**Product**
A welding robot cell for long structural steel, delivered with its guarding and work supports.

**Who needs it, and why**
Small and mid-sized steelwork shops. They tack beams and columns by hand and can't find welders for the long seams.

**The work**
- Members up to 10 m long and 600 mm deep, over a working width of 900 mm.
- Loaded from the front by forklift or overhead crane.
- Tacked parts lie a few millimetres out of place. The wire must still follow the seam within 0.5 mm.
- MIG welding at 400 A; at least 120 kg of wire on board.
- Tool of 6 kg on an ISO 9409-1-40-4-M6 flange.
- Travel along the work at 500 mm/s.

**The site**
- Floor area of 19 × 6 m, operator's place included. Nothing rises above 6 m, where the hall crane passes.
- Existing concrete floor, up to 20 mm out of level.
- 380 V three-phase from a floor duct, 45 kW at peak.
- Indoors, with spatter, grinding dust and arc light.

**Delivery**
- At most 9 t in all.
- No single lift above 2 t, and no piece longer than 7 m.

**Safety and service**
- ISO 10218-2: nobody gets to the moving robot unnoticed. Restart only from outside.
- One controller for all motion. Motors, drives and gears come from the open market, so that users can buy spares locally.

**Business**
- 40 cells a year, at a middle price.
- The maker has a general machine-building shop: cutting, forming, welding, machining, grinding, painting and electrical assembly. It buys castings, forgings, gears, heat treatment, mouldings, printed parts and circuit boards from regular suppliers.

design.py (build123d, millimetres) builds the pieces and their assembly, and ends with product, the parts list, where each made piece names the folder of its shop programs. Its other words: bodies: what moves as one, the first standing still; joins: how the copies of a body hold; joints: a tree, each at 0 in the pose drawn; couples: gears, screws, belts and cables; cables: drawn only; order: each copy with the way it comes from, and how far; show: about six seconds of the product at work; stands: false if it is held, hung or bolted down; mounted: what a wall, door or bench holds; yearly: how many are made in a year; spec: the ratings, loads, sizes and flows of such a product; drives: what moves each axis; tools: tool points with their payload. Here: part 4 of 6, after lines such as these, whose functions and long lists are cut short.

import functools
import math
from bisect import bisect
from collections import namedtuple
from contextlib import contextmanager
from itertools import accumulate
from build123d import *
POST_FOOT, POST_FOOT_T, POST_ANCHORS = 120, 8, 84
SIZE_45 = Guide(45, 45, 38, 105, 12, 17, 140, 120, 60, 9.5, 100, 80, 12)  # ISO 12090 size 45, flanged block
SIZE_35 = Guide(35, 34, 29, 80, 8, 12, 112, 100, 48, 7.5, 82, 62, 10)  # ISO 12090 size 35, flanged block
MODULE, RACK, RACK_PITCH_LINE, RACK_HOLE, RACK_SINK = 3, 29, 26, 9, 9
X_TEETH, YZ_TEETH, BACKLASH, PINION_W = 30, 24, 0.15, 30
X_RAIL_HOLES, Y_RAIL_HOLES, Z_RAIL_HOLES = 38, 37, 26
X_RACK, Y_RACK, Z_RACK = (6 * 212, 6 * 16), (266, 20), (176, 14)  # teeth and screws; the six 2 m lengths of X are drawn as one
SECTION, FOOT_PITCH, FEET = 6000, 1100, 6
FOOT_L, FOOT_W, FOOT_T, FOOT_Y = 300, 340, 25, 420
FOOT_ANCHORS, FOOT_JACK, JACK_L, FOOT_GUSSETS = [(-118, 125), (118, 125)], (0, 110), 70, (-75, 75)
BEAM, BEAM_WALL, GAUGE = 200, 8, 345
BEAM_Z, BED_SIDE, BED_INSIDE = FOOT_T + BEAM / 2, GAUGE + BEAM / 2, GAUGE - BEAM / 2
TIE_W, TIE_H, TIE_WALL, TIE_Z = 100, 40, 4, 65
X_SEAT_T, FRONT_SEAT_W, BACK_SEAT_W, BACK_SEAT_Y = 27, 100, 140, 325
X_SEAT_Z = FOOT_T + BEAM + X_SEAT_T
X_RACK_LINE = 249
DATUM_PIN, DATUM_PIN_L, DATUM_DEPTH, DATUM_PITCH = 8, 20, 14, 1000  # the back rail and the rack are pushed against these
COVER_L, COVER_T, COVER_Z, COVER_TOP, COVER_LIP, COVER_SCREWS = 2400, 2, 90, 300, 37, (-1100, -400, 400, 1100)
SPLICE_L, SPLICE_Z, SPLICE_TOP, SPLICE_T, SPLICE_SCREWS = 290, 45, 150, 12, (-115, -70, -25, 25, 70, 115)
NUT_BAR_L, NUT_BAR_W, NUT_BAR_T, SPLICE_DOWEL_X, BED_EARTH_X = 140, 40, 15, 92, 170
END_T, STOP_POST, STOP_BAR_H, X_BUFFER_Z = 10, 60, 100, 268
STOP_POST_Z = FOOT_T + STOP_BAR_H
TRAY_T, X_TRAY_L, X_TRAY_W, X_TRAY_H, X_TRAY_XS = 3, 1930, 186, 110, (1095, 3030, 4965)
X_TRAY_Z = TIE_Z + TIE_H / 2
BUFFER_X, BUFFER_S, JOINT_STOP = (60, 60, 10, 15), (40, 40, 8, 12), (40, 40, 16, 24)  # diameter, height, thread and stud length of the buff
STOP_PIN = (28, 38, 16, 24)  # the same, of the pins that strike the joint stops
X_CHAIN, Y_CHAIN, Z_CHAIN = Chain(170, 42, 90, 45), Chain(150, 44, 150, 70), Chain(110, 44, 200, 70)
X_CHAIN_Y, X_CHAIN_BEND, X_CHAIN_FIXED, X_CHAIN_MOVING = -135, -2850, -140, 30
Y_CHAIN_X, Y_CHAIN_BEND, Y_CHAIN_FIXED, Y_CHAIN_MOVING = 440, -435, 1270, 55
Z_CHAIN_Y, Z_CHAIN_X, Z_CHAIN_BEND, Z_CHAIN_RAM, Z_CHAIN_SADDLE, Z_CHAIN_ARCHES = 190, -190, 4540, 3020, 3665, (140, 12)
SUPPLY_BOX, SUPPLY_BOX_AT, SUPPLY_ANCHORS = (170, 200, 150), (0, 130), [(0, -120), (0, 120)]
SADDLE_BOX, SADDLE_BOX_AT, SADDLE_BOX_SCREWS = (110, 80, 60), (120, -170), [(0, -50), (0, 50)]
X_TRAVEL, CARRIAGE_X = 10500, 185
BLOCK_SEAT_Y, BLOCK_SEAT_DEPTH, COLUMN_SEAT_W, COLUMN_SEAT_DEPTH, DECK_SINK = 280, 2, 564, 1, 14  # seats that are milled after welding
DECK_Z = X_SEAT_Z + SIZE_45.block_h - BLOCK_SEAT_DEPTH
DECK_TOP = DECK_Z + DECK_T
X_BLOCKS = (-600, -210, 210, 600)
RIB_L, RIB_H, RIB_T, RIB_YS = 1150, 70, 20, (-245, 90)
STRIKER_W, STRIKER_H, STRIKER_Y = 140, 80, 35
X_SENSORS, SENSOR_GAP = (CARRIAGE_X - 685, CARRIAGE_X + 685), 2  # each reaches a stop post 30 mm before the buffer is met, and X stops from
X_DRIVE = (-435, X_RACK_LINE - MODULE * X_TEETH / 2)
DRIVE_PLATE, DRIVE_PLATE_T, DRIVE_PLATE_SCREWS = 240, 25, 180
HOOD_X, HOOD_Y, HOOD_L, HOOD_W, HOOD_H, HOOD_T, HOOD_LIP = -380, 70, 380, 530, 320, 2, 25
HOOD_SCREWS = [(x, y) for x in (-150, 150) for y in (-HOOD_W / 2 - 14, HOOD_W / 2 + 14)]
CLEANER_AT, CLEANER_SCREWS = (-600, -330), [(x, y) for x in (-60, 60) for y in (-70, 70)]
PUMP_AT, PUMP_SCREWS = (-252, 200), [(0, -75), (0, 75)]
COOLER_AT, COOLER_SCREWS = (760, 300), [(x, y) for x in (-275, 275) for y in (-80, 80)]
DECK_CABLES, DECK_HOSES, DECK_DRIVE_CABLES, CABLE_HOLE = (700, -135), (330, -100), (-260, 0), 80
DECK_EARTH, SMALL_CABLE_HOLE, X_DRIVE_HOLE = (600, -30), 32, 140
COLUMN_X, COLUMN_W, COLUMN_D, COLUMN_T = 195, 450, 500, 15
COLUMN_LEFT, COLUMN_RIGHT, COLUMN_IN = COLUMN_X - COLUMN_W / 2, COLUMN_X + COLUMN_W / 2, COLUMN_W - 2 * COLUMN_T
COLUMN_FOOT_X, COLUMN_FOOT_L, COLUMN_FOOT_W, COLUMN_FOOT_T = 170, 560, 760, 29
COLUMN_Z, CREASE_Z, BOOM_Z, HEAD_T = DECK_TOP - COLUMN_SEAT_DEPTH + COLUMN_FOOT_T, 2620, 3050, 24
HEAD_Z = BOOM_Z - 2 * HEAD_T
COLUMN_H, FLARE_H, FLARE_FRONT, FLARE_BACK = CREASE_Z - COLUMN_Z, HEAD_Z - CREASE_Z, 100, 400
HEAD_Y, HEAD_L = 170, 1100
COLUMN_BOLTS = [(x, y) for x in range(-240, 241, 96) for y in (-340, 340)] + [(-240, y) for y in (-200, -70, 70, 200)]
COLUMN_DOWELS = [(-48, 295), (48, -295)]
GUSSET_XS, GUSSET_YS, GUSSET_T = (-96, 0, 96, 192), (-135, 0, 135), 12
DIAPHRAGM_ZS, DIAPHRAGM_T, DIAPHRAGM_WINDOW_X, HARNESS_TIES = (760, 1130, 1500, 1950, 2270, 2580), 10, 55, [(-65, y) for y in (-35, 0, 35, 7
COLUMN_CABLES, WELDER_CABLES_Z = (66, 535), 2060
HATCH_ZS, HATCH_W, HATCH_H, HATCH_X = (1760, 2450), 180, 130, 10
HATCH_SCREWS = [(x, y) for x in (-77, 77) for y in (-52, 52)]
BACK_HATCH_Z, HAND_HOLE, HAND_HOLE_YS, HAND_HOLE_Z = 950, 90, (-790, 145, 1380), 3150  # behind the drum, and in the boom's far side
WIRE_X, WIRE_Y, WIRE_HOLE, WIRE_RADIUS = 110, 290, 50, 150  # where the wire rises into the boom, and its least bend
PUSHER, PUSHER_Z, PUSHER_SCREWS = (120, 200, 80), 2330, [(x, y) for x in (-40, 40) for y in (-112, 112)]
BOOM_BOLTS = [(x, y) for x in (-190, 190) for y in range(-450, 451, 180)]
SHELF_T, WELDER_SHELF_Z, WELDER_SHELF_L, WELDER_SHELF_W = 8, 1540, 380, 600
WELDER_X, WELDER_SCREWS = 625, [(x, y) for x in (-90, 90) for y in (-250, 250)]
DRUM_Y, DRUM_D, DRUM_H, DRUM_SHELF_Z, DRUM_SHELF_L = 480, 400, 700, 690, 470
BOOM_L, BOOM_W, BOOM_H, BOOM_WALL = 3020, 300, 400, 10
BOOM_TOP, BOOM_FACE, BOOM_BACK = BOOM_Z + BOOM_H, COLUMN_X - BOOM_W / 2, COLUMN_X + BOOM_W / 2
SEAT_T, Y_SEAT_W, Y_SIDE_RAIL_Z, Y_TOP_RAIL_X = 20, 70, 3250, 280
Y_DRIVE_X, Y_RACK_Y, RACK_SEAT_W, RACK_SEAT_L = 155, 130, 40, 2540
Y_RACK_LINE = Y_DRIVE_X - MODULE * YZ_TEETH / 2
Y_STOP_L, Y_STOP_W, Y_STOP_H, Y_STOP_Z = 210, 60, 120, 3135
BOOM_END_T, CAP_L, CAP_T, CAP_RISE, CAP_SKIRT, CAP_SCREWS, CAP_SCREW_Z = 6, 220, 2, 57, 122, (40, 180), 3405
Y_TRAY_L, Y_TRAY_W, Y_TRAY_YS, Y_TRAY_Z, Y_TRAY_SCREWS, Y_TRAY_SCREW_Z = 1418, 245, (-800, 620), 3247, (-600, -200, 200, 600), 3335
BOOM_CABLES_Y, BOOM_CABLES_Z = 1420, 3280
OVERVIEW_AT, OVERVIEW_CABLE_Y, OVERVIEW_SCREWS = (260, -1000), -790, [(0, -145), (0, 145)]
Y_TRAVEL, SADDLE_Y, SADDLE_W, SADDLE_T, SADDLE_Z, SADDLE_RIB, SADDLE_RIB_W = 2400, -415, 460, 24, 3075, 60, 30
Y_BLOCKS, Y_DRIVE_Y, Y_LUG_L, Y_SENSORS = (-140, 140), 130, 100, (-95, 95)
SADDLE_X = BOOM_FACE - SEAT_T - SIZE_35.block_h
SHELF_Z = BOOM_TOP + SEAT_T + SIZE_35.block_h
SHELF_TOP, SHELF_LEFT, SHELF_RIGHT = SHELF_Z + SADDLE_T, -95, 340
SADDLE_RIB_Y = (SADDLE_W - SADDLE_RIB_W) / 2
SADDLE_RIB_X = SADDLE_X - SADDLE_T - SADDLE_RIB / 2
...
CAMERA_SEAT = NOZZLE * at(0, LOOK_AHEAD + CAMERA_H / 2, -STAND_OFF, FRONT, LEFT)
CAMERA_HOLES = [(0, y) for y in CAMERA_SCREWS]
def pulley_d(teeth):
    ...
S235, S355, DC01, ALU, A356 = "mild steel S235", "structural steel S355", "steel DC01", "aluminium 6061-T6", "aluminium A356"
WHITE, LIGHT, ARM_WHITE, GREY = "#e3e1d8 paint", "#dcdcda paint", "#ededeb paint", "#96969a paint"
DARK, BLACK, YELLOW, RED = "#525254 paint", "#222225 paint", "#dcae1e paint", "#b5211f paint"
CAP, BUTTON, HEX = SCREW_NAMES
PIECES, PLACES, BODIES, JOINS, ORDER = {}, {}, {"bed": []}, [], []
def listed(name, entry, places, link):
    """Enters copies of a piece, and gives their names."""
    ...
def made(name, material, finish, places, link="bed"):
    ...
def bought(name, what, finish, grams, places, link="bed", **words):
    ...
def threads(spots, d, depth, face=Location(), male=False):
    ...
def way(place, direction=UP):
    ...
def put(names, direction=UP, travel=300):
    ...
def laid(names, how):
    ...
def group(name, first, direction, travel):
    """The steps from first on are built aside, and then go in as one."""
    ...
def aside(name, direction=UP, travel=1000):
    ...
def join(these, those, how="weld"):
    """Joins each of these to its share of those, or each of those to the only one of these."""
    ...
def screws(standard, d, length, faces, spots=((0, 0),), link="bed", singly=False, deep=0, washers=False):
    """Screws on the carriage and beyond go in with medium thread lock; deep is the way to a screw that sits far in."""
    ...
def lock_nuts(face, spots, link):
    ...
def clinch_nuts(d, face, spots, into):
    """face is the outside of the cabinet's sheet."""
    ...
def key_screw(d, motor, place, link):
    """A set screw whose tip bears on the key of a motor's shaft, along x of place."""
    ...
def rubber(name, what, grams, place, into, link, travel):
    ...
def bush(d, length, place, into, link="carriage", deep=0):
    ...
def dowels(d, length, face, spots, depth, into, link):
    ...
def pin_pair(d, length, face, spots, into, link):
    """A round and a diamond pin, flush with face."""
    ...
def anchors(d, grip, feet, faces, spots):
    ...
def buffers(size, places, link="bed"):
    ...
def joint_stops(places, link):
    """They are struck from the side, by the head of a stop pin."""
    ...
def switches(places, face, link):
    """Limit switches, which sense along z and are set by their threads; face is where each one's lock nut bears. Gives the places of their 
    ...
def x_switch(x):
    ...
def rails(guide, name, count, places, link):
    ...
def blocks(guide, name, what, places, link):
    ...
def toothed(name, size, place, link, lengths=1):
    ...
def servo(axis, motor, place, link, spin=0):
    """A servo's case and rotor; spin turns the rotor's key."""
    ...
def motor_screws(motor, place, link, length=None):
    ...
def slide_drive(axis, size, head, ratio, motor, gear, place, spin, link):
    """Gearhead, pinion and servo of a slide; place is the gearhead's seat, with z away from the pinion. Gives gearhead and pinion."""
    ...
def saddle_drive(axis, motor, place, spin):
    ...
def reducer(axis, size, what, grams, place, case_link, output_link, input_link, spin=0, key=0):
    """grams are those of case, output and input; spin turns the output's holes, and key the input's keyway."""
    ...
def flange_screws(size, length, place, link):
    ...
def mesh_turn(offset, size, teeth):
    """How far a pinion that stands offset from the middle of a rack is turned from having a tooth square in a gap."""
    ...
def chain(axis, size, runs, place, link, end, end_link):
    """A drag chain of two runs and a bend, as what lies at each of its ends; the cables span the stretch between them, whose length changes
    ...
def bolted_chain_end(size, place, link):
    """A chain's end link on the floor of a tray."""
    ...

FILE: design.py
def terminal_box(name, size, place, link):
    return put(bought(name, "terminal box IP65 with glands and keyed plugs", "grey plastic", round(math.prod(size) / 2500), [place], link), way(place), 60)


def stop_button(place, link):
    put(bought("Stop button", "emergency stop button 22 mm on a plate, 24 V, two normally closed contacts", "red plastic", 45, [place], link), way(place), 50)
    screws(BUTTON, 4, 8, place * Pos(0, 0, 2), STOP_SCREWS, link)


def hatches(faces):
    put(made("Hatch cover", S235, RED, faces, "carriage"), way(faces[0]), 30)
    screws(BUTTON, 6, 12, [face * Pos(0, 0, TRAY_T) for face in faces], HATCH_SCREWS, "carriage")


def welded(name, material, places, direction, to, link):
    names = put(made(name, material, WHITE, places, link), direction)
    join(to, names)
    return names


def on_carriage(name, places, direction, to):
    return welded(name, S355, places, direction, to, "carriage")


def on_ram(name, material, places, direction, to):
    return welded(name, material, places, direction, to, "ram")


# ---- bed: two welded sections, each spliced end toward x = 0
FEET_COPIES, X_STOPS, BACK_SEATS = [], [], []

for end in (1, -1):
    xs = [end * x for x in row(FOOT_PITCH, FEET, SECTION / 2)]
    with aside(f"bed section {'right' if end > 0 else 'left'}", (end, 0, 0), 100):
        places = [at(0, side * GAUGE, BEAM_Z, (0, 0, -side * end), (end, 0, 0)) for side in (-1, 1)]
        beams = put(made("Bed beam", S355, DARK, places))
        join(beams, put(made("Nut bar", S355, DARK, [place * at(y=BEAM_WALL - BEAM / 2, up=FRONT) for place in places]), (-end, 0, 0), NUT_BAR_L + 10))
        ties = put(made("Bed tie", S355, DARK, [at(x, 0, TIE_Z, along=BACK) for x in xs]))
        for beam, side in zip(beams, (-1, 1)):
            join([beam], ties)
            feet = [at(x, side * FOOT_Y, 0, along=(side, 0, 0)) for x in xs]
            plates = put(made("Bed foot", S235, BLACK, feet), DOWN, 50)
            join([beam], plates)
            ribs = put(made("Foot gusset", S235, BLACK, [foot * at(x - GUSSET_T / 2, BED_SIDE - FOOT_Y, FOOT_T, RIGHT) for foot in feet for x in FOOT_GUSSETS]), (0, side, 0), 200)
            join(plates, ribs)
            FEET_COPIES += plates
        seat = lambda y, turn: [at(end * SECTION / 2, y, X_SEAT_Z - X_SEAT_T, along=(turn, 0, 0))]
        seats = put(made("Front seat", S355, GREY, seat(-GAUGE, end)) + made("Back seat" if end > 0 else "Left back seat", S355, GREY, seat(BACK_SEAT_Y, 1)))
        join(beams, seats)
        BACK_SEATS.insert(0, seats[1])
        plate = put(made("Bed end", S235, LIGHT, [at(end * SECTION, up=(end, 0, 0), along=(0, end, 0))]), (end, 0, 0), 50)
        join(plate, beams)
        stop = at(end * (SECTION - STOP_POST / 2), along=(-end, 0, 0))
        bar = put(made("Stop bar", S355, LIGHT, [stop * Pos(0, 0, FOOT_T)]))
        join(bar, beams + plate + put(made("Stop post", S355, LIGHT, [stop * Pos(0, 0, STOP_POST_Z)])))
        X_STOPS.append(stop * at(STOP_POST / 2, 0, X_BUFFER_Z, RIGHT))
        trays = put(made("X tray", S235, GREY, [at(end * x, X_CHAIN_Y, X_TRAY_Z) for x in X_TRAY_XS]))
        join(trays, ties)
        if end > 0:
            join(trays, put(made("Glide channel", S235, GREY, [at(x, X_CHAIN_Y, X_TRAY_Z + TRAY_T) for x in X_TRAY_XS])))
for side in (-1, 1):
    face = at(0, side * BED_SIDE, 0, (0, side, 0), (-side, 0, 0))
    plate = put(made("Splice plate", S355, DARK, [face]), way(face), 50)
    screws(CAP, 12, 35, face * Pos(0, 0, SPLICE_T), [(x, BEAM_Z) for x in SPLICE_SCREWS])
    dowels(10, 40, face * Pos(0, 0, SPLICE_T), [(x, BEAM_Z) for x in (-SPLICE_DOWEL_X, SPLICE_DOWEL_X)], 40, plate, "bed")  # reamed together, once the sections are in line
put(listed("Nut M20", {"bought": "ISO4032 M20"}, [foot * Pos(*FOOT_JACK, FOOT_T) for foot in PLACES["Bed foot"]], "bed"), UP, 30)
screws(HEX, 20, JACK_L, [foot * Pos(0, 0, JACK_L) for foot in PLACES["Bed foot"]], [FOOT_JACK])  # levelling screws, which lift a foot by up to 27; it is then grouted
anchors(20, FOOT_T, FEET_COPIES, PLACES["Bed foot"], FOOT_ANCHORS)
buffers(BUFFER_X, X_STOPS)
BED_EARTHS = [at(end * BED_EARTH_X, BED_INSIDE, BEAM_Z, FRONT) for end in (1, -1)]
screws(CAP, 8, 10, BED_EARTHS, washers=True)  # earth screws
dowels(DATUM_PIN, DATUM_PIN_L, at(z=X_SEAT_Z), DATUM_PINS, DATUM_DEPTH, BACK_SEATS, "bed")
GUIDE_45 = rails(SIZE_45, "X rail", X_RAIL_HOLES, [at(x, y, X_SEAT_Z) for y in (-GAUGE, GAUGE) for x in row(SIZE_45.pitch * X_RAIL_HOLES, 3)], "bed")
X_RACKS = toothed("X rack", X_RACK, at(0, X_RACK_LINE, X_SEAT_Z), "bed", 6)
for x in X_BLOCKS:
    put(blocks(SIZE_45, "X guide block", GUIDE_45, [at(CARRIAGE_X + x, y, X_SEAT_Z) for y in (-GAUGE, GAUGE)], "carriage"), RIGHT, SECTION + 700)

X_FIXED, X_MOVING = at(X_CHAIN_FIXED, X_CHAIN_Y, X_TRAY_Z + TRAY_T + X_CHAIN.height / 2), at(X_CHAIN_MOVING, X_CHAIN_Y, DECK_Z - X_CHAIN.height / 2)
X_RUN, SUPPLY = X_CHAIN_FIXED - X_CHAIN_BEND, at(*SUPPLY_BOX_AT, along=BACK)
SUPPLY_COPY = terminal_box("Supply box", SUPPLY_BOX, SUPPLY, "bed")  # it stands over the mouth of the floor's duct
anchors(12, POST_FOOT_T, SUPPLY_COPY, [SUPPLY], SUPPLY_ANCHORS)
chain("X", X_CHAIN, X_RUN + X_CHAIN_MOVING - X_CHAIN_BEND, X_FIXED, "bed", X_MOVING, "carriage")
bolted_chain_end(X_CHAIN, X_FIXED, "bed")

# ---- carriage
ON_DECK = at(z=DECK_TOP)
with aside("carriage deck"):
    deck = put(made("Deck", S355, BLACK, [at(CARRIAGE_X, 0, DECK_Z)], "carriage"))
    ribs = put(made("Deck rib", S355, BLACK, [at(CARRIAGE_X, y, DECK_Z) for y in RIB_YS], "carriage"), DOWN)
    join(deck, ribs)
    strikers = put(made("X striker", S355, BLACK, [at(CARRIAGE_X + end * (RIB_L + RIB_T) / 2, STRIKER_Y, DECK_Z, along=BACK) for end in (1, -1)], "carriage"), DOWN)
    join(deck, strikers)
    join(ribs[1:], strikers)
screws(CAP, 12, 35, at(z=DECK_TOP - DECK_SINK), X_BLOCK_SCREWS, "carriage")
screws(CAP, 6, 55, X_MOVING * at(z=-X_CHAIN.height / 2, up=DOWN), chain_screws(X_CHAIN), "carriage")
X_TAILS = x_switch(X_SENSORS[0])
bush(CABLE_HOLE, 35, ON_DECK * Pos(*DECK_DRIVE_CABLES), deck)
put(made("Drive plate", S355, "blackened steel", [at(*X_DRIVE, DECK_TOP)], "carriage"))
screws(CAP, 16, 50, at(*X_DRIVE, DECK_TOP + DRIVE_PLATE_T), grid(DRIVE_PLATE_SCREWS, DRIVE_PLATE_SCREWS), "carriage", washers=True)
X_HEAD, X_WHEEL = slide_drive("X", "Gearhead 142", GEARHEAD_142, X_RATIO, MOTOR_5K5, "X pinion", at(*X_DRIVE, DECK_TOP + DRIVE_PLATE_T, along=FRONT), mesh_turn(X_DRIVE[0], X_RACK, X_TEETH), "carriage")

# ---- column; the joint faces of deck, column, boom and ram are machined after welding
with aside("column", UP, 100):
    back = put(made("Column back", S355, WHITE, [at(COLUMN_X, COLUMN_D / 2, COLUMN_Z, FRONT)], "carriage"))
    sides = on_carriage("Column side", [at(x, 0, COLUMN_Z, RIGHT) for x in (COLUMN_LEFT, COLUMN_RIGHT - COLUMN_T)], FRONT, back)
    plates = on_carriage("Diaphragm", [at(COLUMN_X, 0, z) for z in DIAPHRAGM_ZS], FRONT, back)
    for side in sides:
        join([side], plates)
    front = on_carriage("Column front", [at(COLUMN_X, COLUMN_T - COLUMN_D / 2, COLUMN_Z, FRONT)], FRONT, sides[:1])
    join(sides[1:], front)
    foot = put(made("Column foot", S355, WHITE, [at(COLUMN_FOOT_X, 0, COLUMN_Z - COLUMN_FOOT_T)], "carriage"), DOWN)
    join(foot, sides + front + back)
    for side, wall in ((-1, front), (1, back)):
        join(wall, on_carriage("Column gusset", [at(COLUMN_FOOT_X + x - side * GUSSET_T / 2, side * COLUMN_D / 2, COLUMN_Z, (side, 0, 0), (0, side, 0)) for x in GUSSET_XS], (0, side, 0), foot))
    join(sides[:1], on_carriage("Side gusset", [at(COLUMN_LEFT, y - GUSSET_T / 2, COLUMN_Z, BACK, LEFT) for y in GUSSET_YS], LEFT, foot))
    cheeks = on_carriage("Head side", [at(x, 0, CREASE_Z, RIGHT) for x in (COLUMN_LEFT, COLUMN_RIGHT - COLUMN_T)], UP, sides)
    slopes = on_carriage("Head front", [at(COLUMN_X, -COLUMN_D / 2, CREASE_Z, (0, -FLARE_H, -FLARE_FRONT))], UP, cheeks[:1])
    slopes += on_carriage("Head back", [at(COLUMN_X, COLUMN_D / 2, CREASE_Z, (0, FLARE_H, -FLARE_BACK), LEFT)], UP, cheeks[:1])
    join(cheeks[1:], slopes)
    join(on_carriage("Head plate", [at(COLUMN_X, HEAD_Y, HEAD_Z)], UP, cheeks[:1]), cheeks[1:])
    shelf = on_carriage("Welder shelf", [at(COLUMN_RIGHT, 0, WELDER_SHELF_Z - SHELF_T)], RIGHT, sides[1:])
    join(sides[1:], on_carriage("Welder bracket", [at(COLUMN_RIGHT, y - SHELF_T / 2, WELDER_SHELF_Z - SHELF_T, BACK) for y in (-170, 170)], RIGHT, shelf))
    DRUM_SHELF = on_carriage("Drum shelf", [at(COLUMN_X, COLUMN_D / 2, DRUM_SHELF_Z - SHELF_T)], BACK, back)
    join(back, on_carriage("Drum bracket", [at(COLUMN_X + x + SHELF_T / 2, COLUMN_D / 2, DRUM_SHELF_Z - SHELF_T, LEFT) for x in (-100, 100)], BACK, DRUM_SHELF))
    join(DRUM_SHELF, put(made("Drum rim", S235, WHITE, [at(COLUMN_X, COLUMN_D / 2, DRUM_SHELF_Z)], "carriage")))
dowels(16, 50, at(COLUMN_FOOT_X, 0, COLUMN_Z), COLUMN_DOWELS, 50, deck, "carriage")
screws(HEX, 24, 55, at(COLUMN_FOOT_X, 0, COLUMN_Z), COLUMN_BOLTS, "carriage", singly=True)
bush(CABLE_HOLE, 60, at(*DECK_HOSES, DECK_Z, DOWN), deck)
bush(CABLE_HOLE, 15, at(COLUMN_LEFT, *COLUMN_CABLES, LEFT), sides[:1])
bush(CABLE_HOLE, 15, at(COLUMN_RIGHT, *COLUMN_CABLES, RIGHT), sides[1:])
bush(CABLE_HOLE + 20, 15, at(COLUMN_X, COLUMN_D / 2, WELDER_CABLES_Z, BACK), back)
hatches([at(COLUMN_X + HATCH_X, -COLUMN_D / 2, z, FRONT) for z in HATCH_ZS])
hatches([at(COLUMN_X, COLUMN_D / 2, BACK_HATCH_Z, BACK)])

# ---- boom
SIDE_RAIL, TOP_RAIL = at(BOOM_FACE - SEAT_T, 0, Y_SIDE_RAIL_Z, LEFT), at(Y_TOP_RAIL_X, 0, BOOM_TOP + SEAT_T, along=BACK)
Y_RACK_AT = at(Y_RACK_LINE, Y_RACK_Y, BOOM_TOP + SEAT_T, along=BACK)
Y_STOPS = [at(BOOM_FACE - Y_STOP_W / 2, end * (BOOM_L / 2 - Y_STOP_L), Y_STOP_Z, (0, -end, 0)) for end in (1, -1)]
with aside("boom", UP, 100):
    boom = put(made("Boom", S355, WHITE, [at(COLUMN_X, 0, BOOM_Z + BOOM_H / 2)], "carriage"))
    on_carriage("Boom flange", [at(COLUMN_X, HEAD_Y, BOOM_Z - HEAD_T)], DOWN, boom)
    for place in (SIDE_RAIL, TOP_RAIL):
        on_carriage("Y seat", [place * Pos(0, 0, -SEAT_T)], way(place), boom)
    on_carriage("Rack seat", [Y_RACK_AT * Pos(0, RACK_PITCH_LINE - RACK_HOLE, -SEAT_T)], UP, boom)
    on_carriage("Y stop", Y_STOPS, LEFT, boom)
    for y, direction in ((BOOM_L / 2 + BOOM_END_T, BACK), (-BOOM_L / 2, FRONT)):
        on_carriage("Boom end", [at(y=y, up=FRONT)], direction, boom)
    bush(CABLE_HOLE, 15, at(COLUMN_X, 0, BOOM_Z, DOWN), boom, deep=HEAD_T)
    bush(CABLE_HOLE, 15, at(BOOM_BACK, BOOM_CABLES_Y, BOOM_CABLES_Z, RIGHT), boom)
    bush(SMALL_CABLE_HOLE, 15, at(OVERVIEW_AT[0], OVERVIEW_CABLE_Y, BOOM_Z, DOWN), boom)
    bush(SMALL_CABLE_HOLE, 15, at(WIRE_X, WIRE_Y, BOOM_Z, DOWN), boom, deep=HEAD_T)
screws(CAP, 20, 45, at(COLUMN_X, HEAD_Y, BOOM_Z), BOOM_BOLTS, "carriage")
hatches([at(BOOM_BACK, y, HAND_HOLE_Z, RIGHT) for y in HAND_HOLE_YS])
GUIDE_35 = rails(SIZE_35, "Y rail", Y_RAIL_HOLES, [SIDE_RAIL, TOP_RAIL], "carriage")
Y_RACKS = toothed("Y rack", Y_RACK, Y_RACK_AT, "carriage")
for y in Y_BLOCKS[::-1]:
    put(blocks(SIZE_35, "Guide block", GUIDE_35, [place * Pos(SADDLE_Y + y, 0) for place in (SIDE_RAIL, TOP_RAIL)], "saddle"), FRONT, BOOM_L / 2)
buffers(BUFFER_S, Y_STOPS, "carriage")
for end in (1, -1):
    put(made("Boom cap", S235, WHITE, [at(COLUMN_X, end * (BOOM_L / 2 + BOOM_END_T + CAP_T), BOOM_TOP + CAP_RISE, along=(-end, 0, 0))], "carriage"), UP, 150)
screws(BUTTON, 6, 12, at(BOOM_BACK + CAP_T, up=RIGHT), [(y, CAP_SCREW_Z) for y in CAP_YS], "carriage")
screws(BUTTON, 6, 12, at(BOOM_FACE - CAP_T, up=LEFT, along=FRONT), [(y, CAP_SCREW_Z) for y in CAP_YS], "carriage")
put(made("Y tray", S235, LIGHT, [at(BOOM_BACK, y, Y_TRAY_Z) for y in Y_TRAY_YS], "carriage"), RIGHT)
screws(BUTTON, 8, 16, [at(BOOM_BACK + TRAY_T, y, Y_TRAY_SCREW_Z, RIGHT) for y in Y_TRAY_YS], [(y, 0) for y in Y_TRAY_SCREWS], "carriage")
OVERVIEW = at(*OVERVIEW_AT, BOOM_Z, DOWN)
put(bought("Overview camera", "3D overview camera 24 V 30 W, range 2 to 4 m", "black paint", 1900, [OVERVIEW], "carriage"), DOWN)
screws(BUTTON, 6, 12, OVERVIEW * Pos(0, 0, 3), OVERVIEW_SCREWS, "carriage")

# ---- saddle
SADDLE = Pos(0, SADDLE_Y, 0)
with aside("saddle", LEFT):
    plate = put(made("Saddle plate", S355, WHITE, [SADDLE * at(SADDLE_X, 0, SADDLE_Z, LEFT, FRONT)], "saddle"))
    join(plate, put(made("Saddle rib", S355, WHITE, [SADDLE * at(SADDLE_RIB_X, y, SADDLE_Z) for y in (-SADDLE_RIB_Y, SADDLE_RIB_Y)], "saddle"), LEFT))
    Y_LUG = put(made("Y lug", S355, WHITE, [SADDLE * at(SADDLE_X, 0, Y_STOP_Z, RIGHT)], "saddle"), RIGHT)
    join(plate, Y_LUG)
screws(CAP, 10, 40, SADDLE * at(SADDLE_X - SADDLE_T, up=LEFT, along=FRONT), SIDE_BLOCK_SCREWS, "saddle")
reach = BOOM_FACE - Y_STOP_W - SENSOR_GAP - SADDLE_X
Y_TAILS = switches([SADDLE * at(SADDLE_X + reach, y, Y_STOP_Z, RIGHT) for y in Y_SENSORS], at(z=-reach - SADDLE_T, up=DOWN), "saddle")
ON_SHELF = SADDLE * at(z=SHELF_TOP)
put(made("Saddle shelf", S355, WHITE, [SADDLE * at(z=SHELF_Z)], "saddle"))
screws(CAP, 10, 40, ON_SHELF, TOP_BLOCK_SCREWS, "saddle")
screws(CAP, 12, 40, ON_SHELF, SHELF_SCREWS, "saddle")
Y_HEAD, Y_WHEEL = saddle_drive("Y", MOTOR_2K, ON_SHELF * Pos(Y_DRIVE_X, Y_DRIVE_Y), mesh_turn(SADDLE_Y + Y_DRIVE_Y - Y_RACK_Y, Y_RACK, YZ_TEETH))
put(made("Chain arm", S235, WHITE, [ON_SHELF], "saddle"), UP, 20)
screws(CAP, 8, 20, ON_SHELF * Pos(0, 0, CHAIN_ARM_T), CHAIN_ARM_SCREWS, "saddle")
put(made("Chain bracket", S235, WHITE, [ON_SHELF * Pos(Z_BRACKET_X, Z_CHAIN_Y)], "saddle"))
screws(BUTTON, 8, 16, ON_SHELF * Pos(0, 0, Z_BRACKET_T), Z_BRACKET_SCREWS, "saddle")
JUNCTION = ON_SHELF * Pos(*SADDLE_BOX_AT)
terminal_box("Saddle box", SADDLE_BOX, JUNCTION, "saddle")
screws(BUTTON, 6, 12, JUNCTION * Pos(0, 0, 3), SADDLE_BOX_SCREWS, "saddle")
Y_LOW, Y_RUN = Y_TRAY_Z + TRAY_T + Y_CHAIN.height / 2, Y_CHAIN_MOVING - Y_CHAIN_BEND
Y_FIXED, Y_MOVING = at(Y_CHAIN_X, Y_CHAIN_FIXED, Y_LOW, along=BACK), at(Y_CHAIN_X, Y_CHAIN_MOVING, Y_LOW + 2 * Y_CHAIN.radius, DOWN, BACK)
chain("Y", Y_CHAIN, Y_RUN + Y_CHAIN_FIXED - Y_CHAIN_BEND, Y_MOVING, "saddle", Y_FIXED, "carriage")
bolted_chain_end(Y_CHAIN, Y_FIXED, "carriage")
screws(CAP, 6, 50, Y_MOVING * at(z=-Y_CHAIN.height / 2, up=DOWN), chain_screws(Y_CHAIN), "saddle")

# ---- ram, which is built with its guides and the Z plate, and goes onto the saddle with them
RAM_AXIS = SADDLE * Pos(RAM_X, 0, 0)
Z_RAILS = [SADDLE * at(RAM_SEAT_X, y, Z_RAIL_Z, RIGHT, DOWN) for y in (-Z_GAUGE, Z_GAUGE)]
Z_STOP = SADDLE * at(Z_PLATE_X - SADDLE_T, Z_STOP_Y, Z_STOP_Z, along=LEFT)
Z_FACE = SADDLE * at(Z_PLATE_X, up=RIGHT)
with aside("ram", LEFT):
    tube = put(made("Ram tube", S355, WHITE, [RAM_AXIS * at(z=RAM_Z)], "ram"))
    seat = on_ram("Ram seat", S355, [SADDLE * at(RAM_SEAT_X - SEAT_T, 0, RAM_Z + RAM_SEAT_L / 2, RIGHT, DOWN)], RIGHT, tube)
    RAM_FLANGE_COPY = on_ram("Ram flange", S355, [RAM_AXIS * at(z=RAM_Z, up=DOWN, along=FRONT)], DOWN, tube)
    join(seat, RAM_FLANGE_COPY)
    for turn in (90, 180, 270):
        wall = RAM_AXIS * Rot(0, 0, turn)
        join(RAM_FLANGE_COPY, on_ram("Ram gusset", S235, [wall * at(RAM / 2, y + RAM_GUSSET_T / 2, RAM_Z, FRONT) for y in RAM_GUSSETS], way(wall, RIGHT), tube))
    cap = on_ram("Ram cap", S235, [RAM_AXIS * at(z=RAM_TOP)], UP, tube)
    cheeks = on_ram("Hood cheek", S235, [RAM_AXIS * at(RAM / 2, y, RAM_TOP + RAM_CAP_T, FRONT) for y in (RAM_CHEEK_T - RAM / 2, RAM / 2)], UP, cap)
    join(seat, cheeks)
    skin = put(made("Hood skin", S235, LIGHT, [RAM_AXIS * at(RAM / 2, 0, RAM_TOP + RAM_CAP_T, FRONT)], "ram"))
    join(skin, cheeks)
    reach = Z_STOP_T / 2 + BUFFER_S[1] + OVERRUN + 30
    on_ram("Ram striker", S355, [SADDLE * at(RAM_SEAT_X, -RAM_SEAT_W / 2 - 35, z, RIGHT) for z in (Z_STOP_Z + reach + Z_DOWN, Z_STOP_Z - reach - Z_UP)], FRONT, seat)
    duct = on_ram("Cable duct", S235, [SADDLE * at(DUCT_X, RAM / 2, DUCT_Z)], BACK, tube)
    on_ram("Chain guide", S235, [SADDLE * at(DUCT_X, RAM / 2, z) for z in CHAIN_GUIDE_ZS], BACK, tube)
    JIB = SADDLE * at(DUCT_X, JIB_Y, JIB_Z, along=(*polar(1, 180 - JIB_TURN), 0))
    on_ram("Conduit jib", S355, [JIB], LEFT, duct)
    rails(SIZE_35, "Z rail", Z_RAIL_HOLES, Z_RAILS, "ram")
    Z_RACKS = toothed("Z rack", Z_RACK, SADDLE * at(RAM_SEAT_X, Z_RACK_LINE, Z_RACK_Z, RIGHT, DOWN), "ram")
    for z in Z_BLOCKS:
        put(blocks(SIZE_35, "Guide block", GUIDE_35, [place * Pos(Z_RAIL_Z - z, 0) for place in Z_RAILS], "saddle"), UP, RAM_SEAT_L)
    with aside("Z plate", RIGHT):
        plate = put(made("Z plate", S355, WHITE, [Z_FACE * Pos(0, Z_PLATE_Z, -SADDLE_T)], "saddle"))
        join(plate, put(made("Z stop", S355, WHITE, [Z_STOP], "saddle"), LEFT))
        buffers(BUFFER_S, [Z_STOP * at(Z_STOP_REACH, 0, side * Z_STOP_T / 2, (0, 0, side)) for side in (1, -1)], "saddle")
        Z_TAILS = switches([SADDLE * at(RAM_SEAT_X + SENSOR_GAP, *spot, LEFT) for spot in Z_SENSORS], at(z=SENSOR_GAP - SIZE_35.block_h), "saddle")
    screws(CAP, 10, 40, Z_FACE, Z_BLOCK_SCREWS, "saddle")
screws(CAP, 12, 40, SADDLE * at(Z_PLATE_X - SADDLE_T, up=LEFT, along=FRONT), Z_PLATE_SPOTS, "saddle")
Z_HEAD, Z_WHEEL = saddle_drive("Z", MOTOR_3K, SADDLE * at(Z_PLATE_X, Z_DRIVE_Y, Z_DRIVE_Z, RIGHT, UP), mesh_turn(Z_RACK_Z - Z_DRIVE_Z, Z_RACK, YZ_TEETH))
Z_MOVING = SADDLE * at(Z_CHAIN_X - Z_CHAIN.radius, Z_CHAIN_Y, Z_CHAIN_RAM, RIGHT, DOWN)
Z_FIXED, Z_RUN = SADDLE * at(Z_CHAIN_X + Z_CHAIN.radius, Z_CHAIN_Y, Z_CHAIN_SADDLE, LEFT, DOWN), Z_CHAIN_BEND - Z_CHAIN_RAM
chain("Z", Z_CHAIN, Z_RUN + Z_CHAIN_BEND - Z_CHAIN_SADDLE, Z_MOVING, "ram", Z_FIXED, "saddle")
for place, link, deep in ((Z_MOVING, "ram", 60), (Z_FIXED, "saddle", 10)):
    screws(CAP, 6, 50, place * Pos(0, 0, Z_CHAIN.height / 2), chain_screws(Z_CHAIN), link, singly=True, deep=deep)

# ---- what rides on the carriage
WELDER = at(WELDER_X, 0, WELDER_SHELF_Z)
what = "pulsed MIG welding power source 380 V 500 A 20 kW, with fieldbus robot interface"
put(bought("Welder", what, "black paint", 54000, [WELDER], "carriage", threads=threads(WELDER_SCREWS, 8, 20, at(up=DOWN)))
    + bought("Welder bumper", what, "#a8232f plastic", 500, [WELDER * Pos(x, 0) for x in (-109, 109)], "carriage"), RIGHT, 500)
screws(CAP, 8, 20, WELDER * at(z=-SHELF_T, up=DOWN), WELDER_SCREWS, "carriage")
PUSHER_SEAT = at(WIRE_X, COLUMN_D / 2, PUSHER_Z, BACK)
put(bought("Push feeder", "torque-controlled assist wire feeder 24 V 60 W", "black paint", 4200, [PUSHER_SEAT], "carriage"), BACK, 60)
screws(CAP, 6, 16, PUSHER_SEAT * Pos(0, 0, 3), PUSHER_SCREWS, "carriage")
DRUM = at(COLUMN_X, DRUM_Y, DRUM_SHELF_Z)
drum = put(bought("Wire drum", "fibre drum of welding wire 1.2 mm, 150 kg", "#b07a48 paint", 158000, [DRUM], "carriage", material="card"), UP, 150)
join(DRUM_SHELF, drum, "rests")
join(drum, put(bought("Drum hood", "pay-off hood for a wire drum", "#c9c9ce plastic", 900, [DRUM * Pos(0, 0, DRUM_H)], "carriage", material="PC"), UP, 60), "rests")
for name, what, finish, grams, spot, feet, d, length, foot in (
    ("Cooler", "torch water cooler 380 V 300 W, 10 l", "black paint", 28000, COOLER_AT, COOLER_SCREWS, 8, 20, 3),
    ("Lubrication pump", "central lubrication pump 24 V 20 W, 2 l", "grey plastic", 3500, PUMP_AT, PUMP_SCREWS, 6, 16, 3),
    ("Torch cleaner", "torch cleaning station with reamer, spray and wire cutter 24 V", RED, 16000, CLEANER_AT, CLEANER_SCREWS, 8, 25, 10),
):
    put(bought(name, what, finish, grams, [ON_DECK * Pos(*spot)], "carriage"), UP, 100)
    screws(CAP, d, length, ON_DECK * Pos(*spot, foot), feet, "carriage")
HOOD = ON_DECK * Pos(HOOD_X, HOOD_Y)
with aside("drive hood", UP, HOOD_H):
    hood = put(made("Drive hood", S235, WHITE, [HOOD], "carriage"))
    for x, direction in ((HOOD_L / 2, RIGHT), (-HOOD_L / 2 - HOOD_T, LEFT)):
        join(hood, put(made("Hood end", S235, WHITE, [HOOD * at(x, up=RIGHT)], "carriage"), direction))
screws(BUTTON, 6, 12, HOOD * Pos(0, 0, HOOD_T), HOOD_SCREWS, "carriage")

CABINET = ON_DECK * Pos(CABINET_X, CABINET_Y)
PANEL = CABINET * at(0, CABINET_D / 2 - CABINET_T - PANEL_D, PANEL_Z, FRONT)
DOORWAY = CABINET * at(y=-CABINET_D / 2, up=FRONT)
DOOR = DOORWAY * Pos(0, 0, DOOR_GAP)
CABINET_SIDE, HINGE_SIDE = CABINET * at(CABINET_W / 2, up=RIGHT), CABINET * at(-CABINET_W / 2, up=LEFT, along=FRONT)
HINGE_SIDE_NUTS = [(-y, z) for y, z in HINGE_WALL_NUTS]
with aside("cabinet", RIGHT, 700):
    shell = put(made("Cabinet shell", DC01, LIGHT, [CABINET], "carriage"))
    clinch_nuts(5, DOORWAY, DOOR_SCREWS, shell)
    clinch_nuts(5, HINGE_SIDE, HINGE_SIDE_NUTS, shell)
    clinch_nuts(4, CABINET_SIDE, SIDE_NUTS, shell)
    join(shell, put(made("Mounting panel", S235, LIGHT, [PANEL], "carriage"), UP, CABINET_H))
    floor = put(made("Cabinet floor", S235, LIGHT, [CABINET], "carriage"), DOWN)
    join(shell, floor + put(made("Cabinet roof", DC01, LIGHT, [CABINET * Pos(0, 0, CABINET_H - CABINET_T)], "carriage")))
    join(shell, put(made("Door sill", DC01, LIGHT, [DOORWAY * Pos(0, CABINET_FLOOR_T + z) for z in (0, SHELL_H - CABINET_LIP)], "carriage"), FRONT, 30))
screws(CAP, 8, 20, CABINET * Pos(0, 0, CABINET_FLOOR_T), CABINET_SCREWS, "carriage")
screws(CAP, 8, 12, ON_DECK * Pos(*DECK_EARTH), link="carriage", deep=100, washers=True)  # earth screw
X_TAILS += x_switch(X_SENSORS[1])
bush(CABLE_HOLE, 35, ON_DECK * Pos(*DECK_CABLES, CABINET_FLOOR_T), floor)
bush(CABLE_HOLE, 15, at(CABINET_X - CABINET_W / 2 + CABINET_T, *COLUMN_CABLES, RIGHT), shell)
for name, (what, _, height, _, grams, places) in CONTROLS.items():
    put(bought(name, what, "dark grey plastic", grams, [PANEL * Pos(x, y) for x, y in places], "carriage"), FRONT, 500)
    screws(BUTTON, 5, 8, PANEL * Pos(0, 0, 3), [spot for x, y in places for spot in control_screws(height, x, y)], "carriage")
BOARD = PANEL * Pos(*BOARD_AT)
put(bought("Board spacer", "nylon spacer 6 x 3.2 x 10", "white plastic", 0.3, [BOARD * Pos(*spot) for spot in BOARD_SCREWS], "carriage", material="PA6"), FRONT, 500)
put(made("Brake board", "FR4", "green", [BOARD * Pos(0, 0, BOARD_GAP)], "carriage"), FRONT, 500)
screws(CAP, 3, 16, BOARD * Pos(0, 0, BOARD_GAP + BOARD_T), BOARD_SCREWS, "carriage")
FAN_PLACES = [CABINET_SIDE * Pos(*spot) for spot in FANS]
put(bought("Cabinet fan", "fan 120 mm 24 V 6 W with finger guard", "black plastic", 200, FAN_PLACES, "carriage"), RIGHT, 50)
screws(CAP, 4, 30, [fan * Pos(0, 0, 25) for fan in FAN_PLACES], grid(FAN_SCREWS, FAN_SCREWS), "carriage")
put(bought("Inlet filter", "louvred air inlet with filter mat", "light grey plastic", 350, [CABINET_SIDE * Pos(*FILTER_AT)], "carriage"), RIGHT, 50)
screws(BUTTON, 4, 16, CABINET_SIDE * Pos(*FILTER_AT, FILTER_T), FILTER_SCREWS, "carriage")
stop_button(CABINET_SIDE * Pos(*CABINET_STOP_AT), "carriage")

ISOLATOR = CABINET_SIDE * Pos(*BREAKER_AT, -CABINET_T)
what = "three-pole main breaker and isolator 100 A, for a handle outside the wall"
ORDER.append({"put": bought("Main breaker", what, "dark grey plastic", 1600, [ISOLATOR], "carriage", threads=threads(BREAKER_SCREWS, 5, 14)), "path": [[-100, 0, 0], [0, -200, 0]]})
put(bought("Breaker handle", "rotary handle for the main breaker, which takes a padlock", "red plastic", 90, [ISOLATOR * Pos(0, 0, CABINET_T)], "carriage"), RIGHT, 40)
screws(BUTTON, 5, 16, ISOLATOR * Pos(0, 0, CABINET_T + HANDLE_T), BREAKER_SCREWS, "carriage")
DOOR_FACE, DOOR_STUD = DOOR * Pos(0, 0, CABINET_T), DOOR * at(*DOOR_EARTH, CABINET_T, DOWN)
with aside("door", FRONT, 80):
    door = put(made("Cabinet door", DC01, LIGHT, [DOOR], "carriage"))
    clinch_nuts(5, DOOR_FACE, GRIP_NUTS + HINGE_DOOR_NUTS, door)
    join(door, put(listed("Earth stud", {"bought": "STUD M6x16"}, [DOOR_STUD], "carriage"), FRONT, 20), "press")
    join(door, put(made("Door panel", DC01, LIGHT, [DOOR_FACE], "carriage"), FRONT, 20))
    lock_nuts(DOOR_STUD, [(0, 0, CABINET_T)], "carriage")
    gasket = bought("Door gasket", f"self-adhesive EPDM foam strip {GASKET_W} x {GASKET_T}", "black rubber", 20, [DOOR], "carriage", material="foam")
    join(door, put(gasket, BACK, 30), "glue")
    put(made("Door grip", DC01, RED, [DOOR_FACE * Pos(GRIP_X, GRIP_Z, DOOR_PANEL_T)], "carriage"), FRONT, 50)
    screws(BUTTON, 5, 10, DOOR_FACE * Pos(0, 0, DOOR_PANEL_T + HOOD_T), GRIP_NUTS, "carriage")
    put(bought("Door hinge", "corner hinge for cabinet doors, 60 high, opening 180 degrees", LIGHT, 190, [CABINET * Pos(0, 0, z) for z in HINGE_ZS], "carriage", material=S235), FRONT, 80)
    screws(BUTTON, 5, 10, DOOR_FACE * Pos(0, 0, HINGE_T), HINGE_DOOR_NUTS, "carriage")
screws(BUTTON, 5, 10, HINGE_SIDE * Pos(0, 0, HINGE_T), HINGE_SIDE_NUTS, "carriage")
screws(BUTTON, 5, 12, DOOR_FACE, DOOR_SCREWS, "carriage")  # the door opens only with a key

for side in (-1, 1):
    covers = [at(x, side * BED_SIDE, along=(-side, 0, 0)) for x in COVER_XS]
    put(made("Side cover", S235, LIGHT, covers[:2] + covers[3:]) + made("Middle cover", S235, LIGHT, covers[2:3]), (0, side, 0), 200)
    screws(BUTTON, 6, 12, [cover * at(y=-COVER_T, up=FRONT) for cover in covers], [(x, BEAM_Z) for x in COVER_SCREWS])

BASE = RAM_AXIS * at(z=BASE_Z, up=DOWN, along=FRONT)
TURRET = BASE * Rot(0, 0, POSE["J1"])
SHOULDER = TURRET * Pos(SHOULDER_X, 0, SHOULDER_Z) * Rot(0, POSE["J2"], 0)
UPPER = SHOULDER * at(y=ARM_Y, up=FRONT, along=UP)
ELBOW = SHOULDER * Pos(0, 0, UPPER_ARM) * Rot(0, -POSE["J3"], 0)
FORE = ELBOW * Pos(FOREARM_X, 0, ELBOW_RISE) * Rot(POSE["J4"], 0, 0)
HAND = FORE * Pos(WRIST_X, 0, 0) * Rot(0, -POSE["J5"], 0) * at(up=RIGHT)
FLANGE = HAND * Pos(0, 0, WRIST) * Rot(0, 0, POSE["J6"])
HOLDER = FLANGE * Pos(0, 0, MOUNT_L + HOLDER_T)
J1_SEAT, J2_SEAT, J3_SEAT = TURRET * at(z=TURRET_Z, up=DOWN), TURRET * at(SHOULDER_X, CHEEK_Y, SHOULDER_Z, FRONT), ELBOW * at(y=ELBOW_Y, up=FRONT)
J4_SEAT, J5_SEAT, J6_SEAT = FORE * at(up=LEFT), HAND * at(WRIST_SIDE, up=RIGHT), HAND * Pos(0, 0, WRIST_FRONT)
PULLEY_Z = MOTOR_200.shaft_l - PULLEY_W
J4_INPUT_END, J5_INPUT_END = FOREARM_X - BARREL_BACK + J4_PLATE_T - PULLEY_Z, WAVE_5.height + MOTOR_200.shaft_l


def stop_pin(face, link):
    d, height, thread, stud = STOP_PIN
    put(bought("Stop pin", f"hardened stop pin {d} x {height} with M{thread} stud, grade 12.9", "blackened steel", 210, [face], link, material="steel 42CrMo4", threads=threads([(0, 0)], thread, stud, male=True)), way(face), stud + 3)


def grease_nipple(face, link):
    put(bought("Grease nipple", "grease nipple DIN 71412, M8 taper thread", "zinc steel", 6, [face], link, threads=threads([(0, 0)], 8, 9, male=True)), way(face), 20)


def grease_plug(face, link):
    """It is taken out while grease is pumped in, so that the old grease and the air can leave."""
    put(bought("Grease plug", "screw plug DIN 906, M8 taper thread", "zinc steel", 3, [face], link, threads=threads([(0, 0)], 8, 8, male=True)), way(face), 20)


def hub_screws(name, hub):
    seat = UPPER * Pos(hub.x, 0, ARM_FLOOR)
    put(made(name, S355, "blackened steel", [seat], "upper arm"), way(UPPER), ARM_T)
    screws(CAP, 12, 50, seat * Pos(0, 0, HUB_DISC_T), ring(hub.reducer.out_circle, hub.reducer.out_count), "upper arm")
    grease_nipple(seat * Pos(0, 0, HUB_DISC_T), "upper arm")


def guard(name, size, seat, into, link):
    join(into, put(made(name, ALU, "aluminium", [seat * Pos(0, 0, -size.seat)], link), way(seat), 20), "glue")  # retaining compound


def motor_pulley(axis, shaft):
    tap = threads([(0, 0)], 4, 9, at(pulley_d(MOTOR_PULLEY) / 2, 0, PULLEY_W / 2, RIGHT))
    names = put(bought("Motor pulley", f"steel timing pulley HTD 5M, {MOTOR_PULLEY} teeth, keyed bore 14", "steel", 90, [shaft * Pos(0, 0, PULLEY_Z)], f"{axis} rotor", material="steel C45", threads=tap), way(shaft), 40)
    key_screw(4, MOTOR_200, shaft * Pos(0, 0, PULLEY_Z + PULLEY_W / 2), f"{axis} rotor")
    return names


def input_pulley(axis, teeth, size, parts, place):
    """It is pressed on at the bench, before the reducer is built in, with the other end of the input shaft on an anvil."""
    names = put(bought(f"{axis} pulley", f"steel timing pulley HTD 5M, {teeth} teeth, bore {size.bore}", "steel", 4 * teeth, [place * Pos(0, 0, -PULLEY_W)], f"{axis} input", material="steel C45"), way(place), 40)
    join(parts[2:], names, "press")
    return names


ARM_STEPS = len(ORDER)
# Faces and pilots that hold grease go together with liquid gasket, which isn't drawn
turret = put(made("Turret", "cast iron", ARM_WHITE, [TURRET], "turret"))
join(turret, put(made("Cable tube", "steel C45", "steel", [TURRET * Pos(0, 0, CABLE_TUBE_Z)], "turret"), way(J1_SEAT), CABLE_TUBE_L), "glue")  # retaining compound, which seals it too
stop_pin(J1_SEAT * Pos(J1_PIN_R, 0), "turret")
grease_nipple(TURRET * Pos(*GREASE_PORTS[0], GREASE_PORT_Z), "turret")
grease_plug(TURRET * Pos(*GREASE_PORTS[1], GREASE_PORT_Z), "turret")
grease_plug(TURRET * at(SHOULDER_X + J2_OUTLET_R, MOTOR_PAD_Y, SHOULDER_Z, BACK), "turret")
J1_PARTS = put(reducer("J1", CYCLO_1, f"hollow cycloidal reducer size 100C, ratio {J1_RATIO}, with centre gear", (7200, 8200, 4100), J1_SEAT, "turret", "ram", "J1 input", POSE["J1"]), way(J1_SEAT), CABLE_TUBE_L)
flange_screws(CYCLO_1, 40, J1_SEAT, "turret")
with aside("base", way(J1_SEAT), 100):
    base = put(made("Arm base", "cast iron", ARM_WHITE, [BASE], "ram"))
    rubber("Shaft seal", f"rotary shaft seal {CABLE_TUBE} x {CYCLO_1.bore} x {J1_SEAL_T}, NBR", 25, BASE * Pos(0, 0, J1_SEAL_Z), base, "ram", 30)
    joint_stops([BASE * at(-J1_BUFFER_R, 0, BASE_H)], "ram")
    face = BASE * at(SOCKET_X, 0, SOCKET_Z, LEFT, FRONT)
    put(bought("Connector box", "arm connector box with keyed plugs for power and for signals, and 3.6 V encoder back-up battery", "grey plastic", 1200, [face], "ram"), way(face), 40)
    screws(BUTTON, 5, 10, face * Pos(0, 0, 3), SOCKET_SCREWS, "ram", deep=CONNECTOR_BOX[2])
screws(CAP, 12, 40, BASE * at(z=BASE_FLOOR, up=DOWN), ring(CYCLO_1.out_circle, CYCLO_1.out_count), "ram")
shaft = TURRET * at(J1_MOTOR_X, 0, J1_MOTOR_Z, DOWN, LEFT)
with aside("J1 motor", way(TURRET), 100):
    put(servo("J1", MOTOR_2K, shaft, "turret", 180 / J1_PINION))
    face = shaft * Rot(0, 0, 180 / J1_PINION) * at(z=J1_MOTOR_Z - TURRET_Z - J1_GEAR_Z + 1, up=DOWN)
    J1_WHEELS = put(made("J1 pinion", "case-hardening steel 16MnCr5", "steel", [face], "J1 rotor"), way(shaft), 60)
    key_screw(5, MOTOR_2K, face * Pos(0, 0, J1_SET_SCREW_Z), "J1 rotor")
motor_screws(MOTOR_2K, shaft, "turret")
J2_PARTS = put(reducer("J2", CYCLO_2, f"cycloidal reducer size 110E, ratio {J2_RATIO}", (6700, 10200, 500), J2_SEAT, "turret", "upper arm", "J2 rotor", 90 - POSE["J2"], 90), way(J2_SEAT), 100)
flange_screws(CYCLO_2, 40, J2_SEAT, "turret")
joint_stops([TURRET * at(x, CHEEK_Y, z, FRONT) for x, z in J2_BUFFERS], "turret")
shaft = TURRET * at(SHOULDER_X, MOTOR_PAD_Y, SHOULDER_Z, FRONT, UP)
put(servo("J2", MOTOR_3K, shaft, "turret"), way(shaft, DOWN), 80)
motor_screws(MOTOR_3K, shaft, "turret")
with aside("upper arm", way(UPPER), 60):
    put(made("Upper arm", A356, ARM_WHITE, [UPPER], "upper arm"))
    for hub in HUBS:
        stop_pin(UPPER * at(hub.x + hub.pin, up=DOWN), "upper arm")
hub_screws("Shoulder disc", HUBS[0])

with aside("elbow", way(UPPER, DOWN), 60):
    ELBOW_COPY = put(made("Elbow", A356, ARM_WHITE, [ELBOW], "elbow"))
    grease_plug(ELBOW * at(J3_OUTLET_R, MOTOR_PAD_Y, 0, BACK), "elbow")
    J3_PARTS = put(reducer("J3", CYCLO_3, f"cycloidal reducer size 40E, ratio {J3_RATIO}", (3600, 5200, 500), J3_SEAT, "elbow", "upper arm", "J3 rotor", 90 - POSE["J3"], 180), way(J3_SEAT), 100)
    flange_screws(CYCLO_3, 40, J3_SEAT, "elbow")
    joint_stops([J3_SEAT * Pos(*spot) for spot in J3_BUFFERS], "elbow")
    shaft = ELBOW * at(y=MOTOR_PAD_Y, up=FRONT, along=LEFT)
    put(servo("J3", MOTOR_1K, shaft, "elbow"), way(shaft, DOWN), 80)
    motor_screws(MOTOR_1K, shaft, "elbow")
    face, knee = ELBOW * at(BARREL_BACK, 0, ELBOW_RISE, LEFT, FRONT), ELBOW * at(y=MOTOR_PAD_Y + TONGUE_T, up=BACK)
    put(made("J4 housing", ALU, ARM_WHITE, [face], "elbow"), way(knee), 120)
    pin_pair(8, 40, knee, [(x, -z) for x, z in KNEE_DOWELS], ELBOW_COPY, "elbow")
    screws(CAP, 10, 45, knee, [(x, -z) for x, z in KNEE_SCREWS], "elbow")
    with aside("forearm", way(FORE, RIGHT), 150):
        FOREARM_COPY = put(made("Forearm", A356, ARM_WHITE, [FORE], "forearm"))
        guard("J4 guard tube", J4_GUARD, J4_SEAT, FOREARM_COPY, "forearm")
        with aside("J4 reducer", way(J4_SEAT), J4_GUARD.length):
            J4_PARTS = put(reducer("J4", WAVE_4, f"hollow strain wave reducer size 32, ratio {J4_RATIO}, with crossed roller bearing", (1300, 2800, 400), J4_SEAT, "forearm", "elbow", "J4 input"))
            J4_WHEELS = input_pulley("J4", J4_PULLEY, WAVE_4, J4_PARTS, J4_SEAT * Pos(0, 0, J4_INPUT_END))
        flange_screws(WAVE_4, 25, J4_SEAT, "forearm")
    screws(CAP, 6, 30, ELBOW * at(BARREL_FLOOR, 0, ELBOW_RISE, LEFT), ring(WAVE_4.out_circle, WAVE_4.out_count), "elbow", deep=BARREL_FLOOR - BARREL_BACK + 40)
    J4_BELTS = laid(bought("J4 belt", "timing belt HTD 290-5M, 10 wide", "black rubber", 12, [face * at(z=J4_PLATE_T - PULLEY_Z - PULLEY_W / 2, along=BACK)], "elbow", material="rubber CR"), "wound")
    shaft = face * at(0, J4_BELT, J4_PLATE_T, DOWN, LEFT)
    with aside("J4 motor", way(face), 45):
        put(made("J4 motor plate", ALU, "aluminium", [face], "elbow"))
        put(servo("J4", MOTOR_400, shaft, "elbow"), way(face), 60)
        motor_screws(MOTOR_400, shaft, "elbow")
        J4_WHEELS += motor_pulley("J4", shaft)
    screws(CAP, 5, 16, face * Pos(0, 0, J4_PLATE_T), J4_PLATE_SCREWS, "elbow", deep=MOTOR_400.length, washers=True)
    face = ELBOW * at(y=MOTOR_PAD_Y + FEEDER_PLATE_T, up=FRONT)
    with aside("feeder", way(face, DOWN), 60):
        put(made("Feeder plate", ALU, BLACK, [face], "elbow"))
        FEEDER = face * at(*FEEDER_AT, up=DOWN)
        put(bought("Wire feeder", "four-roll robot wire feeder 24 V 100 W", "black paint", 5500, [FEEDER], "elbow", threads=threads(FEEDER_SCREWS, 6, 16, at(up=DOWN))), way(FEEDER), 60)
        screws(CAP, 6, 16, face * Pos(*FEEDER_AT, FEEDER_PLATE_T), FEEDER_SCREWS, "elbow")
    screws(CAP, 8, 20, face * at(up=DOWN), [(x, -z) for x, z in FEEDER_FEET], "elbow")
hub_screws("Elbow disc", HUBS[1])
for hub, name in zip(HUBS, ("Shoulder cover", "Elbow cover")):
    put(made(name, "aluminium 5052-H32", ARM_WHITE, [UPPER * Pos(hub.x, 0, ARM_T)], "upper arm"), way(UPPER), 20)
    screws(BUTTON, 5, 10, UPPER * Pos(hub.x, 0, ARM_T + HUB_COVER_T), ring(hub_cover_circle(hub), HUB_COVER_SCREWS), "upper arm")

CHEEK_IN, CHEEK_OUT = FORE * at(y=FOREARM_SIDE, up=FRONT), FORE * at(y=FOREARM_SIDE + WRIST_CHEEK_T, up=BACK)
with aside("wrist", way(CHEEK_OUT), 200):
    housing = put(made("Wrist housing", ALU, ARM_WHITE, [HAND], "wrist"))
    J6_PARTS = put(reducer("J6", WAVE_6, f"strain wave reducer size 17, ratio {J6_RATIO}, with crossed roller bearing", (250, 390, 60), J6_SEAT, "wrist", "flange", "J6 rotor", POSE["J6"]), way(HAND), 40)
    flange_screws(WAVE_6, 16, J6_SEAT, "wrist")
    shaft = HAND * Pos(0, 0, WRIST_FLOOR)
    put(servo("J6", MOTOR_200, shaft, "wrist"), way(HAND, DOWN), 140)
    motor_screws(MOTOR_200, shaft, "wrist")
    put(made("Wrist cap", "PA12", "#ededeb plastic", [HAND * Pos(0, 0, WRIST_BACK)], "wrist"), way(HAND, DOWN), 40)
    screws(CAP, 4, 12, HAND * at(z=WRIST_BACK - 4, up=DOWN), WRIST_CAP_SCREWS, "wrist")
    guard("J5 guard tube", J5_GUARD, J5_SEAT, housing, "wrist")
    with aside("J5 reducer", way(J5_SEAT), J5_GUARD.length):
        J5_PARTS = put(reducer("J5", WAVE_5, f"hollow strain wave reducer size 20, ratio {J5_RATIO}, with crossed roller bearing", (450, 770, 180), J5_SEAT, "wrist", "forearm", "J5 input", POSE["J5"]))
        J5_WHEELS = input_pulley("J5", J5_PULLEY, WAVE_5, J5_PARTS, J5_SEAT * Pos(0, 0, J5_INPUT_END))
    flange_screws(WAVE_5, 20, J5_SEAT, "wrist")
    face = CHEEK_IN * Pos(J5_MOTOR_X, 0, J5_PLATE_T - J5_PLATE_POCKET)
    shaft = face * at(up=DOWN, along=LEFT)
    with aside("cheek", way(CHEEK_OUT), 60):
        put(made("Wrist cheek", ALU, ARM_WHITE, [CHEEK_IN], "forearm"))
        with aside("J5 motor", way(CHEEK_IN), 60):
            put(made("J5 motor plate", S235, "blackened steel", [face], "forearm"))
            put(servo("J5", MOTOR_200, shaft, "forearm"), way(CHEEK_IN), 60)
            motor_screws(MOTOR_200, shaft, "forearm", 12)
            J5_WHEELS += motor_pulley("J5", shaft)
        screws(CAP, 4, 12, CHEEK_OUT * Pos(J5_MOTOR_X, 0), J5_PLATE_SCREWS, "forearm", deep=CHEEK_RIM_H, washers=True)
    screws(CAP, 4, 20, CHEEK_OUT * Pos(WRIST_X, 0), ring(WAVE_5.out_circle, WAVE_5.out_count), "forearm", deep=CHEEK_RIM_H)
pin_pair(6, 20, CHEEK_OUT, CHEEK_DOWELS, FOREARM_COPY, "forearm")
screws(BUTTON, 8, 25, CHEEK_OUT, CHEEK_SCREWS, "forearm")
J5_BELTS = laid(bought("J5 belt", "timing belt HTD 520-5M, 10 wide", "black rubber", 20, [CHEEK_IN * at(WRIST_X, 0, -PULLEY_Z - PULLEY_W / 2, along=LEFT)], "forearm", material="rubber CR"), "wound")
put(made("Belt cover", "PA12", "#ededeb plastic", [CHEEK_OUT], "forearm"), way(CHEEK_OUT), 60)
screws(CAP, 4, 12, CHEEK_OUT * Pos(0, 0, 4), BELT_COVER_SCREWS, "forearm")
flange = put(made("Tool flange", "steel C45", "blackened steel", [FLANGE * Pos(0, 0, -FLANGE_T)], "flange"), way(FLANGE), 30)
screws(CAP, 3, 16, FLANGE * Pos(0, 0, -FLANGE_BOSS), ring(WAVE_6.out_circle, WAVE_6.out_count), "flange")
dowels(6, 20, FLANGE, [(FLANGE_CIRCLE / 2, 0)], FLANGE_T, flange, "flange")
mount = put(bought("Crash mount", "insulated torch crash mount with switch, ISO 9409-1-40", "black paint", 800, [FLANGE], "flange", threads=threads(ring(MOUNT_CIRCLE, 4), 5, 12, at(z=MOUNT_L))), way(FLANGE), 30)
screws(CAP, 6, 16, FLANGE * Pos(0, 0, 8), ring(FLANGE_CIRCLE, 4), "flange")
with aside("torch holder", way(FLANGE), 30):
    put(made("Torch holder", ALU, "aluminium", [HOLDER * Pos(0, 0, -HOLDER_T)], "flange"))
    put(made("Camera bracket", ALU, "aluminium", [HOLDER], "flange"), way(FLANGE), 30)
    screws(CAP, 6, 25, HOLDER * at(z=-HOLDER_T, up=DOWN), [(x, -y) for x, y in CAMERA_FEET], "flange")
pin_pair(6, 20, HOLDER, HOLDER_DOWELS, mount, "flange")
screws(CAP, 5, 20, HOLDER, ring(MOUNT_CIRCLE, 4), "flange")
torch = put(bought("Torch", "water-cooled robot MIG torch 500 A, 45 degree neck", "nickel", 1100, [HOLDER], "flange"), way(FLANGE), 40)
screws(CAP, 5, 16, HOLDER * Pos(0, 0, 6), TORCH_SCREWS, "flange")
join(torch, put(bought("Cable support", "curved cable support with clamp, for a robot torch", "black plastic", 120, [HOLDER], "flange", material="PA6"), way(FLANGE, DOWN), 20), "clamp")
CAMERA = HOLDER * CAMERA_SEAT
put(bought("Seam camera", f"line laser seam camera 24 V 10 W, stand-off {STAND_OFF}", "black paint", 700, [CAMERA], "flange", threads=threads([(x, -y) for x, y in CAMERA_HOLES], 5, 12, at(up=DOWN))), way(HOLDER, RIGHT), CAMERA_W)
screws(CAP, 5, 30, CAMERA * at(z=-CAMERA_ARM, up=DOWN), [(x, -y) for x, y in CAMERA_HOLES], "flange")
group("arm", ARM_STEPS, LEFT, 600)
dowels(10, 40, BASE * at(z=-RAM_FLANGE_T, up=DOWN), BASE_DOWELS, RAM_FLANGE_T + BASE_DOWEL_DEPTH, RAM_FLANGE_COPY, "ram")
screws(CAP, 16, 45, BASE * at(z=SPOT_FACE_Z), BASE_BOLTS, "ram", singly=True)

# ---- trestles
TRESTLE_FEET = []
